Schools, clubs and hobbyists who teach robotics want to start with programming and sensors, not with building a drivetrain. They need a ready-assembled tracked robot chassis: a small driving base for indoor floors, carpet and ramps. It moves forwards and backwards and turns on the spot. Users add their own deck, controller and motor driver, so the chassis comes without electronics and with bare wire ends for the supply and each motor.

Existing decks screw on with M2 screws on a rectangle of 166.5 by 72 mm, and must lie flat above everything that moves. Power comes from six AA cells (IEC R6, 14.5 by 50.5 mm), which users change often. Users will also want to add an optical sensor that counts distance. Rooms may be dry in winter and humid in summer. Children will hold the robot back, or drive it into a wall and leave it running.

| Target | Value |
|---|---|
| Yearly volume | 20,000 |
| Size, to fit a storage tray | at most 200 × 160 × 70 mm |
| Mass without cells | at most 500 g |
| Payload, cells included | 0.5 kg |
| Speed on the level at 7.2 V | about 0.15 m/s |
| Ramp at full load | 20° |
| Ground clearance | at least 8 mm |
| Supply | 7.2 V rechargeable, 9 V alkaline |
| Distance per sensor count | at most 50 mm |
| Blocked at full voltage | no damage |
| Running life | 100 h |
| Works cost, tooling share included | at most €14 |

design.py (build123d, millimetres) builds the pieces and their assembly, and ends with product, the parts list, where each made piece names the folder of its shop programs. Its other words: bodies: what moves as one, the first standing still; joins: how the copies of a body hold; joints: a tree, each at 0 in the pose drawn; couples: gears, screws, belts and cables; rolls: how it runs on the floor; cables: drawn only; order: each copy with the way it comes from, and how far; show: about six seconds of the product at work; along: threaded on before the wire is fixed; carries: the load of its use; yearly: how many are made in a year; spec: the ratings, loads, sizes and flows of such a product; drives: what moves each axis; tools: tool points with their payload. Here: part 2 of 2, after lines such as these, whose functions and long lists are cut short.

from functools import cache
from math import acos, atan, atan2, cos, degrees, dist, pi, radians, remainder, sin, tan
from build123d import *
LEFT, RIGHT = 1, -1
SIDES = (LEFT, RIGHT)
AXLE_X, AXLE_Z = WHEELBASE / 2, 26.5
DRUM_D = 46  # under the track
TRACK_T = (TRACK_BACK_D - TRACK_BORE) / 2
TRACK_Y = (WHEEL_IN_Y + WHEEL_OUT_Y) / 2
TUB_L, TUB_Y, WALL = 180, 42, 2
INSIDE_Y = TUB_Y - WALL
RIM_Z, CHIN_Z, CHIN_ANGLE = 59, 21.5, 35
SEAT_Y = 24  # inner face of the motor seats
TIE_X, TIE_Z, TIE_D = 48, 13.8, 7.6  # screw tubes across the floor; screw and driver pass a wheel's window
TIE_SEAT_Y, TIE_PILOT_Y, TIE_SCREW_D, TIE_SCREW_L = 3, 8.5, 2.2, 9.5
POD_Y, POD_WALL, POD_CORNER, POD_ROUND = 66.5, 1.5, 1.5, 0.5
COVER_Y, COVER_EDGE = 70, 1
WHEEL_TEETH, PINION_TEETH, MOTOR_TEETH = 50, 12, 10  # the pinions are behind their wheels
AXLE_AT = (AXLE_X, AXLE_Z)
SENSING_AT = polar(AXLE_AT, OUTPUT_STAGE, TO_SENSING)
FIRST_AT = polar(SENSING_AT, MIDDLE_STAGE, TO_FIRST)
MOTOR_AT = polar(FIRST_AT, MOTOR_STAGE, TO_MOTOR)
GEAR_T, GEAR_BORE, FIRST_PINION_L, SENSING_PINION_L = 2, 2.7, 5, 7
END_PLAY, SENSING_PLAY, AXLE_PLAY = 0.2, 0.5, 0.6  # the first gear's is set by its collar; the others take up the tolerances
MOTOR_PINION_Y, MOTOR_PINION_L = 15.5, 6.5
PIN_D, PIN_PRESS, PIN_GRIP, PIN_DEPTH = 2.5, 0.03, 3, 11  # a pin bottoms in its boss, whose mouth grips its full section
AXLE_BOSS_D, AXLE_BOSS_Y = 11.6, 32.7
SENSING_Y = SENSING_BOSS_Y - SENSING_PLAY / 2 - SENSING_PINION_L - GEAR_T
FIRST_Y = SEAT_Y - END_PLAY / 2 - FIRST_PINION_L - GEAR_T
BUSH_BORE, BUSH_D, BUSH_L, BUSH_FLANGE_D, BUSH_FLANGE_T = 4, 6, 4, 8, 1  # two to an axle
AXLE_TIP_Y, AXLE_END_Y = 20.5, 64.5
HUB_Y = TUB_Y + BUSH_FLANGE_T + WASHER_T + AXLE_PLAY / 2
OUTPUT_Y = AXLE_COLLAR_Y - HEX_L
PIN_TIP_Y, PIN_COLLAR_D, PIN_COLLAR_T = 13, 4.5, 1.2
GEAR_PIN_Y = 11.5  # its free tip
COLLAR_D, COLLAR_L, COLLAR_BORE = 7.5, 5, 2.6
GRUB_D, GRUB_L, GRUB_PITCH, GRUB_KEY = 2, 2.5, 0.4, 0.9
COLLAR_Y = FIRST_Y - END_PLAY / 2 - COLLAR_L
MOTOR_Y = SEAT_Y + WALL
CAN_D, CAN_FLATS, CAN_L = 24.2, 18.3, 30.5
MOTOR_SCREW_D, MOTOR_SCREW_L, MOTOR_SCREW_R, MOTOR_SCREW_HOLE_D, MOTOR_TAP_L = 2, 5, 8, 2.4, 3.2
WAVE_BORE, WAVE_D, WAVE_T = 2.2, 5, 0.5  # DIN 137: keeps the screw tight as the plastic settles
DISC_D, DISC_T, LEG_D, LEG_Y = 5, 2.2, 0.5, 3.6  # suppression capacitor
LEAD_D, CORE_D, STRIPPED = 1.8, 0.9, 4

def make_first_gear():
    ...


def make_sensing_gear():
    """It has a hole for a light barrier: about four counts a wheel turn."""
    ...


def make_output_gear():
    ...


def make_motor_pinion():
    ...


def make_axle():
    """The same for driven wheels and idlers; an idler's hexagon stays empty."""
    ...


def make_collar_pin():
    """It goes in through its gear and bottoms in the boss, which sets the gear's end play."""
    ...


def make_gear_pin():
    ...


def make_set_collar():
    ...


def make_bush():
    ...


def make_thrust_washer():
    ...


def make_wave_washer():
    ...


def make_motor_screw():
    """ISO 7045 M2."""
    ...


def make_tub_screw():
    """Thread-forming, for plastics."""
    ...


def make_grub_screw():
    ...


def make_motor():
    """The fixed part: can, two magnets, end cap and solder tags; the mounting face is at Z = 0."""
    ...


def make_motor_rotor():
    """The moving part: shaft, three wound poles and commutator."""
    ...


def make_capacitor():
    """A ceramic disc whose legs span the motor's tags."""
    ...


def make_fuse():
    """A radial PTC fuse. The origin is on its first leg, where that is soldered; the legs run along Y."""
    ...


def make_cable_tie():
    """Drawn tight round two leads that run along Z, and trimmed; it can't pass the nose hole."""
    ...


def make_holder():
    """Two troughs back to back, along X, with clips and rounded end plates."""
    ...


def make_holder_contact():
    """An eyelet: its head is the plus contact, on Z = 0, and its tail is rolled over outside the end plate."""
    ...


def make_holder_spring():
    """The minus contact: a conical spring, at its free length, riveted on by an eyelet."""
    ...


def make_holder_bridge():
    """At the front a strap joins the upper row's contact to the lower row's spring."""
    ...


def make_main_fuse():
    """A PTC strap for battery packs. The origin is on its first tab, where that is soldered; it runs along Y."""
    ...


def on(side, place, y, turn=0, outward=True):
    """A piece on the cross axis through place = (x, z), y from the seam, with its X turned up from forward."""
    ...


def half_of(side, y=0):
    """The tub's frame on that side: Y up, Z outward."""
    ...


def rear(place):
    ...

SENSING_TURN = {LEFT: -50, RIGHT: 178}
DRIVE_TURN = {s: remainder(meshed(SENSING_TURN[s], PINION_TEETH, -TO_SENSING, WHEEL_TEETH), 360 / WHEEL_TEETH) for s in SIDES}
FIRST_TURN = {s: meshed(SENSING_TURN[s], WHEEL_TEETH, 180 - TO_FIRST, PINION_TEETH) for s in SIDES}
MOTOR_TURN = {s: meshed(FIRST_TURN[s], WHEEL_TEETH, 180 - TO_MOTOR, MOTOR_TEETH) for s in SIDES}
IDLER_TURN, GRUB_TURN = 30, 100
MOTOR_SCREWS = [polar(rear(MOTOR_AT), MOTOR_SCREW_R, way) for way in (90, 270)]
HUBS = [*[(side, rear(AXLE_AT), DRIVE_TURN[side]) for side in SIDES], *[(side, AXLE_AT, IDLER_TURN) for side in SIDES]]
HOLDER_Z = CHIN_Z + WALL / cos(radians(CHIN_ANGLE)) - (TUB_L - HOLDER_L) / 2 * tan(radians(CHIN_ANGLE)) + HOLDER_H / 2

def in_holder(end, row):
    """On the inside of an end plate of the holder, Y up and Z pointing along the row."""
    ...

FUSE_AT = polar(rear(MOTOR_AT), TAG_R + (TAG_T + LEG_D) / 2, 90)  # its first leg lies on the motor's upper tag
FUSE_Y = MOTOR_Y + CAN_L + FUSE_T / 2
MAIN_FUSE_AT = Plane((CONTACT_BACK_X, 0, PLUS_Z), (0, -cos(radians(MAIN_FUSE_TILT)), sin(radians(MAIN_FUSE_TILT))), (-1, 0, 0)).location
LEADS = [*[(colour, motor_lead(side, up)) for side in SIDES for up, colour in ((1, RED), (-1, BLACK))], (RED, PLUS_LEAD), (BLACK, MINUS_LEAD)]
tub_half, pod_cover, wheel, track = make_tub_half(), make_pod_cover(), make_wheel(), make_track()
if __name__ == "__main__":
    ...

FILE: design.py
    first_gear, sensing_gear, output_gear, motor_pinion = make_first_gear(), make_sensing_gear(), make_output_gear(), make_motor_pinion()
    axle, collar_pin, gear_pin, set_collar = make_axle(), make_collar_pin(), make_gear_pin(), make_set_collar()
    bush, thrust_washer, grub_screw = make_bush(), make_thrust_washer(), make_grub_screw()
    motor, motor_rotor, motor_screw, capacitor, tub_screw = make_motor(), make_motor_rotor(), make_motor_screw(), make_capacitor(), make_tub_screw()
    holder, holder_contact, holder_spring, holder_bridge = make_holder(), make_holder_contact(), make_holder_spring(), make_holder_bridge()
    wave_washer, cable_tie, fuse, main_fuse = make_wave_washer(), make_cable_tie(), make_fuse(), make_main_fuse()
    grub_in_collar = Plane((PIN_D / 2 + GRUB_L, 0, COLLAR_L / 2), z_dir=(1, 0, 0)).location

    assembly = Compound(children=[
        *[half_of(s) * tub_half for s in SIDES],  # Tub half
        *[half_of(s, POD_Y) * pod_cover for s in SIDES],  # Pod cover
        *[on(s, (-s * TIE_X, TIE_Z), TIE_SEAT_Y) * tub_screw for s in SIDES],  # Tub screw
        *[on(s, at, AXLE_BOSS_Y) * bush for s, at, _ in HUBS],  # Bush
        *[on(s, at, TUB_Y, outward=False) * bush for s, at, _ in HUBS],  # Bush
        *[on(s, at, TUB_Y + BUSH_FLANGE_T + AXLE_PLAY / 4) * thrust_washer for s, at, _ in HUBS],  # Thrust washer
        *[on(s, at, AXLE_TIP_Y, turn) * axle for s, at, turn in HUBS],  # Axle
        *[on(s, at, HUB_Y, turn) * wheel for s, at, turn in HUBS],  # Wheel
        *[on(s, (0, AXLE_Z), TRACK_Y) * track for s in SIDES],  # Track
        *[on(s, rear(AXLE_AT), OUTPUT_Y, DRIVE_TURN[s]) * output_gear for s in SIDES],  # Output gear
        *[on(s, rear(SENSING_AT), SENSING_Y, SENSING_TURN[s]) * sensing_gear for s in SIDES],  # Sensing gear
        *[on(s, rear(SENSING_AT), PIN_TIP_Y) * collar_pin for s in SIDES],  # Collar pin
        *[on(s, rear(FIRST_AT), FIRST_Y, FIRST_TURN[s]) * first_gear for s in SIDES],  # First gear
        *[on(s, rear(FIRST_AT), GEAR_PIN_Y) * gear_pin for s in SIDES],  # Gear pin
        *[on(s, rear(FIRST_AT), COLLAR_Y, GRUB_TURN) * set_collar for s in SIDES],  # Set collar
        *[on(s, rear(FIRST_AT), COLLAR_Y, GRUB_TURN) * grub_in_collar * grub_screw for s in SIDES],  # Grub screw
        *[on(s, rear(MOTOR_AT), MOTOR_Y) * motor for s in SIDES],  # Motor
        *[on(s, rear(MOTOR_AT), MOTOR_Y, MOTOR_TURN[s]) * motor_rotor for s in SIDES],  # Motor rotor
        *[on(s, rear(MOTOR_AT), MOTOR_PINION_Y, MOTOR_TURN[s]) * motor_pinion for s in SIDES],  # Motor pinion
        *[on(s, rear(MOTOR_AT), MOTOR_Y + CAN_L + LEG_Y) * capacitor for s in SIDES],  # Capacitor
        *[on(s, FUSE_AT, FUSE_Y, 90, outward=s == RIGHT) * fuse for s in SIDES],  # Fuse
        *[on(s, at, SEAT_Y, outward=False) * wave_washer for s in SIDES for at in MOTOR_SCREWS],  # Wave washer
        *[on(s, at, SEAT_Y - WAVE_T, outward=False) * motor_screw for s in SIDES for at in MOTOR_SCREWS],  # Motor screw
        *[on(s, MOTOR_AT, MOTOR_Y) * cable_tie for s in SIDES],  # Cable tie
        Pos(0, 0, HOLDER_Z) * holder,  # Holder-1
        in_holder(-1, -1) * holder_contact,  # Holder contact-1
        in_holder(-1, 1) * holder_spring,  # Holder spring-1
        in_holder(1, 0) * holder_bridge,  # Holder bridge-1
        MAIN_FUSE_AT * main_fuse,  # Main fuse-1
    ])


# ---------------------------------------------------------------- product

NAMES = {LEFT: ("left", 1), RIGHT: ("right", 2)}
RATIO = (WHEEL_TEETH / PINION_TEETH) ** 2 * WHEEL_TEETH / MOTOR_TEETH
MOTOR_RPM = 4950  # at 7.2 V on the level: 57 rpm at the wheel, 15 cm/s
GREY, WHITE, BEIGE = "#8e919c plastic", "#f2f2ee plastic", "#c9bf9b plastic"
MOTOR_NAME = "brushed DC motor FK-280 with D shaft, 7.2 V, 0.21 A free, 2.4 A stalled"
HOLDER_NAME = "battery holder for 6 AA cells, 2 x 3 long, 7.2 V"


def point(side, place, y):
    return [place[0], side * y, place[1]]


def side_bodies(side):
    name, n = NAMES[side]
    return {f"{name} drive wheel": [f"Axle-{n}", f"Wheel-{n}", f"Output gear-{n}"],
            f"{name} idler": [f"Axle-{n + 2}", f"Wheel-{n + 2}"],
            f"{name} sensing gear": [f"Sensing gear-{n}"],
            f"{name} first gear": [f"First gear-{n}"],
            f"{name} rotor": [f"Motor rotor-{n}", f"Motor pinion-{n}"]}


def side_joins(side):
    n = NAMES[side][1]
    half = f"Tub half-{n}"
    return [[f"Pod cover-{n}", half, "snap"],
            *[[f"Bush-{n + k}", half, "press"] for k in (0, 2, 4, 6)],
            [f"Collar pin-{n}", half, "press"], [f"Gear pin-{n}", half, "press"],
            *[[f"Wheel-{n + k}", f"Axle-{n + k}", "press"] for k in (0, 2)],
            [f"Output gear-{n}", f"Axle-{n}", "press"], [f"Motor pinion-{n}", f"Motor rotor-{n}", "press"],
            [f"Capacitor-{n}", f"Motor-{n}", "solder"], [f"Fuse-{n}", f"Motor-{n}", "solder"], ["Holder-1", half, "rests"]]


def side_joints(side):
    name = NAMES[side][0]
    return [{"name": f"{name} {joint}", "type": "hinge", "on": "frame", "moves": f"{name} {body}", "at": point(side, place, y), "axis": [0, 1, 0]}
            for joint, body, place, y in (("drive", "drive wheel", rear(AXLE_AT), INSIDE_Y), ("idler", "idler", AXLE_AT, INSIDE_Y),
                                          ("sensing gear", "sensing gear", rear(SENSING_AT), SEAT_Y), ("first gear", "first gear", rear(FIRST_AT), FIRST_Y + GEAR_T),
                                          ("rotor", "rotor", rear(MOTOR_AT), MOTOR_Y))]


def side_couples(side):
    name, n = NAMES[side]
    stage = -WHEEL_TEETH / PINION_TEETH
    return [{"follows": f"{name} sensing gear", "drive": f"{name} drive", "ratio": stage, "between": [f"Sensing gear-{n}", f"Output gear-{n}"]},
            {"follows": f"{name} first gear", "drive": f"{name} sensing gear", "ratio": stage, "between": [f"First gear-{n}", f"Sensing gear-{n}"]},
            {"follows": f"{name} rotor", "drive": f"{name} first gear", "ratio": -WHEEL_TEETH / MOTOR_TEETH, "between": [f"Motor pinion-{n}", f"First gear-{n}"]},
            {"follows": f"{name} idler", "drive": f"{name} drive", "between": [f"Wheel-{n + 2}", f"Wheel-{n}"], "belt": f"Track-{n}"}]


def side_steps(side):
    """Each half is fitted out while its inner side is still open: a straight anvil then backs an axle's inner tip as its wheel is pressed on."""
    name, n = NAMES[side]
    out, inside = [0, side, 0], [0, -side, 0]
    return [
        {"group": f"{name} motor", "steps": [
            {"put": [f"Motor-{n}", f"Motor rotor-{n}"]},
            {"put": [f"Capacitor-{n}"], "from": out, "travel": 10},
            {"put": [f"Fuse-{n}"], "from": out, "travel": 10}]},
        {"group": f"{name} drive axle", "steps": [
            {"put": [f"Axle-{n}"]},
            {"put": [f"Output gear-{n}"], "from": inside, "travel": 15}]},
        {"group": f"{name} collar", "steps": [
            {"put": [f"Set collar-{n}"]},
            {"put": [f"Grub screw-{n}"], "from": [cos(radians(GRUB_TURN)), 0, sin(radians(GRUB_TURN))], "travel": 10}]},
        {"group": f"{name} half", "steps": [
            {"put": [f"Tub half-{n}"]},
            {"put": [f"Bush-{n}", f"Bush-{n + 2}", f"Gear pin-{n}"], "from": inside, "travel": 50},
            {"put": [f"Bush-{n + 4}", f"Bush-{n + 6}"], "from": out, "travel": 35},
            {"put": [f"@{name} motor"], "from": out, "travel": 60},
            {"put": [f"Wave washer-{2 * n - 1}", f"Wave washer-{2 * n}"], "from": inside, "travel": 40},
            {"put": [f"Motor screw-{2 * n - 1}", f"Motor screw-{2 * n}"], "from": inside, "travel": 40},
            {"put": [f"Motor pinion-{n}"], "from": inside, "travel": 30},
            {"put": [f"@{name} drive axle"], "from": inside, "travel": 75},
            {"put": [f"Sensing gear-{n}"], "from": inside, "travel": 40},
            {"put": [f"Collar pin-{n}"], "from": inside, "travel": 50},
            {"put": [f"Axle-{n + 2}"], "from": inside, "travel": 75},
            {"put": [f"Thrust washer-{n}", f"Thrust washer-{n + 2}"], "from": out, "travel": 35},
            {"put": [f"Wheel-{n}", f"Wheel-{n + 2}"], "from": out, "travel": 35},
            {"put": [f"First gear-{n}"], "from": inside, "travel": 40},
            {"put": [f"@{name} collar"], "from": inside, "travel": 30},
            {"put": [f"Cable tie-{n}"], "in_place": "tied"},
            {"put": [f"Pod cover-{n}"], "from": out, "travel": 25}]}]


def side_closing(side):
    """Once the halves are together: the screw goes in through a window of the wheel."""
    n, out = NAMES[side][1], [0, side, 0]
    return [{"put": [f"Tub screw-{n}"], "from": out, "travel": 80},
            {"put": [f"Track-{n}"], "in_place": "opened"}]


def cable(diameter, finish, way):
    return {"d": diameter, "finish": finish, "through": [["frame", list(at), list(heading)] for at, heading in way]}


def stripped_end(way):
    """The bare, tinned core that stands out of a lead's free end."""
    at, heading = way[-1]
    return [(at, heading), (Vector(at) + Vector(heading) * STRIPPED, heading)]


def drive(ahead, seconds):
    turn = 360 * ahead / (pi * (DRUM_D + TRACK_T))
    return {"move": {"roll": ahead, "left drive": turn, "right drive": turn}, "seconds": seconds}


product = {
    "name": "Tracked robot chassis",
    "yearly": 20000,
    "pieces": {
        "Tub half": {"folder": "tub_half", "material": "ABS", "finish": GREY},
        "Pod cover": {"folder": "pod_cover", "material": "ABS", "finish": GREY},
        "Wheel": {"folder": "wheel", "material": "ABS", "finish": GREY},
        "Track": {"folder": "track", "material": "rubber NR", "finish": "black rubber"},
        "Motor pinion": {"folder": "motor_pinion", "material": "acetal (POM)", "finish": WHITE},
        "First gear": {"folder": "first_gear", "material": "PA6", "finish": BEIGE},
        "Sensing gear": {"folder": "sensing_gear", "material": "acetal (POM)", "finish": WHITE},
        "Output gear": {"folder": "output_gear", "material": "PA6", "finish": BEIGE},
        "Axle": {"folder": "axle", "material": "cold-heading steel C10C", "finish": "zinc steel"},
        "Collar pin": {"folder": "collar_pin", "material": "cold-heading steel C10C", "finish": "zinc steel"},
        "Gear pin": {"folder": "gear_pin", "material": "cold-heading steel C10C", "finish": "zinc steel"},
        "Set collar": {"folder": "set_collar", "material": "free-cutting steel 11SMnPb30", "finish": "nickel",
                       "threads": [{"male": False, "d": GRUB_D, "pitch": GRUB_PITCH, "from": [COLLAR_D / 2, 0, COLLAR_L / 2], "to": [0, 0, COLLAR_L / 2]}]},
        "Bush": {"bought": "oil-filled sintered bronze flanged bush 4 x 6 x 4, outside r7", "material": "sintered bronze", "finish": "bronze", "grams": 0.7},
        "Thrust washer": {"bought": "NYLON M4"},
        "Grub screw": {"bought": "ISO4026 M2x2.5"},
        "Motor screw": {"bought": "ISO7045 M2x5", "finish": "zinc steel"},
        "Wave washer": {"bought": "DIN137 M2", "finish": "zinc steel"},
        "Tub screw": {"bought": "TAPPING 2.2x9.5"},
        "Motor": {"bought": MOTOR_NAME, "material": "steel", "finish": "zinc steel", "grams": 34,
                  "threads": [{"male": False, "d": MOTOR_SCREW_D, "pitch": 0.4, "from": [0, up * MOTOR_SCREW_R, 0], "to": [0, up * MOTOR_SCREW_R, MOTOR_TAP_L]} for up in (1, -1)]},
        "Motor rotor": {"bought": MOTOR_NAME, "material": "steel", "finish": "steel", "grams": 12},
        "Capacitor": {"bought": "ceramic disc capacitor 100 nF 50 V", "material": "ceramic", "finish": "#c9802e plastic", "grams": 0.2},
        "Cable tie": {"bought": "nylon cable tie 2.5 x 100", "material": "PA6", "finish": "black plastic", "grams": 0.1},
        "Fuse": {"bought": "resettable PTC fuse, radial, 16 V, holds 0.7 A, trips at 1.4 A", "material": "epoxy", "finish": "#a8862f plastic", "grams": 0.4},
        "Holder": {"bought": HOLDER_NAME, "material": "PP", "finish": "black plastic", "grams": 18.5},
        "Holder contact": {"bought": HOLDER_NAME, "material": "brass", "finish": "nickel", "grams": 0.3},
        "Holder spring": {"bought": HOLDER_NAME, "material": "spring steel", "finish": "nickel", "grams": 1.1},
        "Holder bridge": {"bought": HOLDER_NAME, "material": "spring steel", "finish": "nickel", "grams": 1.5},
        "Main fuse": {"bought": "resettable PTC strap fuse, 15 V, holds 2.6 A, trips at 5.8 A", "material": "steel", "finish": "nickel", "grams": 0.4},
    },
    "bodies": {"frame": ["Tub half-1", "Tub half-2"], **side_bodies(LEFT), **side_bodies(RIGHT)},
    "joins": [["Tub half-1", "Tub half-2", "glue"], *side_joins(LEFT), *side_joins(RIGHT), ["Main fuse-1", "Holder contact-1", "solder"]],
    "joints": [*side_joints(LEFT), *side_joints(RIGHT)],
    "couples": [*side_couples(LEFT), *side_couples(RIGHT)],
    # A motor draws about 0.5 A at the rated torque and 0.7 A at the peak; a blocked track slips at about 0.45 N m.
    # It would stall at 26 mN m, or 1.6 N m at the wheel, which is more than the teeth bear: there is no clutch, so the buyer's driver limits it to 0.9 A.
    "drives": [{"joint": f"{name} drive", "by": [f"Motor-{n}", f"Motor rotor-{n}"], "rated": 0.2, "peak": 0.35, "speed": round(6 * MOTOR_RPM / RATIO), "brake": False}
               for name, n in NAMES.values()],
    "tools": [{"on": "Tub half-1", "at": [0, 0, RIM_Z], "payload_kg": 0.5}],
    "rolls": {"along": [1, 0, 0], "wheels": []},
    "carries": [{"on": ["Tub half-1", "Tub half-2"], "newtons": 5}],
    # One rail: six AA cells in the holder, 7.2 V, 0.42 A running and 4.8 A with both motors stalled.
    # The chassis is sold without cells, controller, switch or sensors, and offers six stripped 22 AWG leads (7 A):
    #   battery red, from the main fuse on the holder's lower rear eyelet, and black, from the upper one, to the supply of the buyer's two-channel driver, which carries the switch;
    #   left motor red and black (2.4 A stalled) to its first channel, right motor red and black to its second.
    # Each red motor lead runs through that motor's own fuse, which holds 0.7 A and opens after about ten seconds of a stall.
    "cables": [*[cable(LEAD_D, colour, way) for colour, way in LEADS], *[cable(CORE_D, "tin", stripped_end(way)) for _, way in LEADS]],
    "order": [
        *side_steps(LEFT), *side_steps(RIGHT),
        {"group": "battery holder", "steps": [
            {"put": ["Holder-1", "Holder contact-1", "Holder spring-1", "Holder bridge-1"]},
            {"put": ["Main fuse-1"], "from": [-1, 0, 0], "travel": 10}]},
        {"put": ["@left half"]},
        {"put": ["@right half"], "from": [0, RIGHT, 0], "travel": 30},
        *side_closing(LEFT), *side_closing(RIGHT),
        {"put": ["@battery holder"], "from": [0, 0, 1], "travel": 50},
    ],
    "show": [drive(300, 2.4), drive(-100, 3), drive(0, 1)],
    "spec": {"size": [TUB_L, 2 * COVER_Y, RIM_Z], "grams": 460, "volts": 7.2},
}
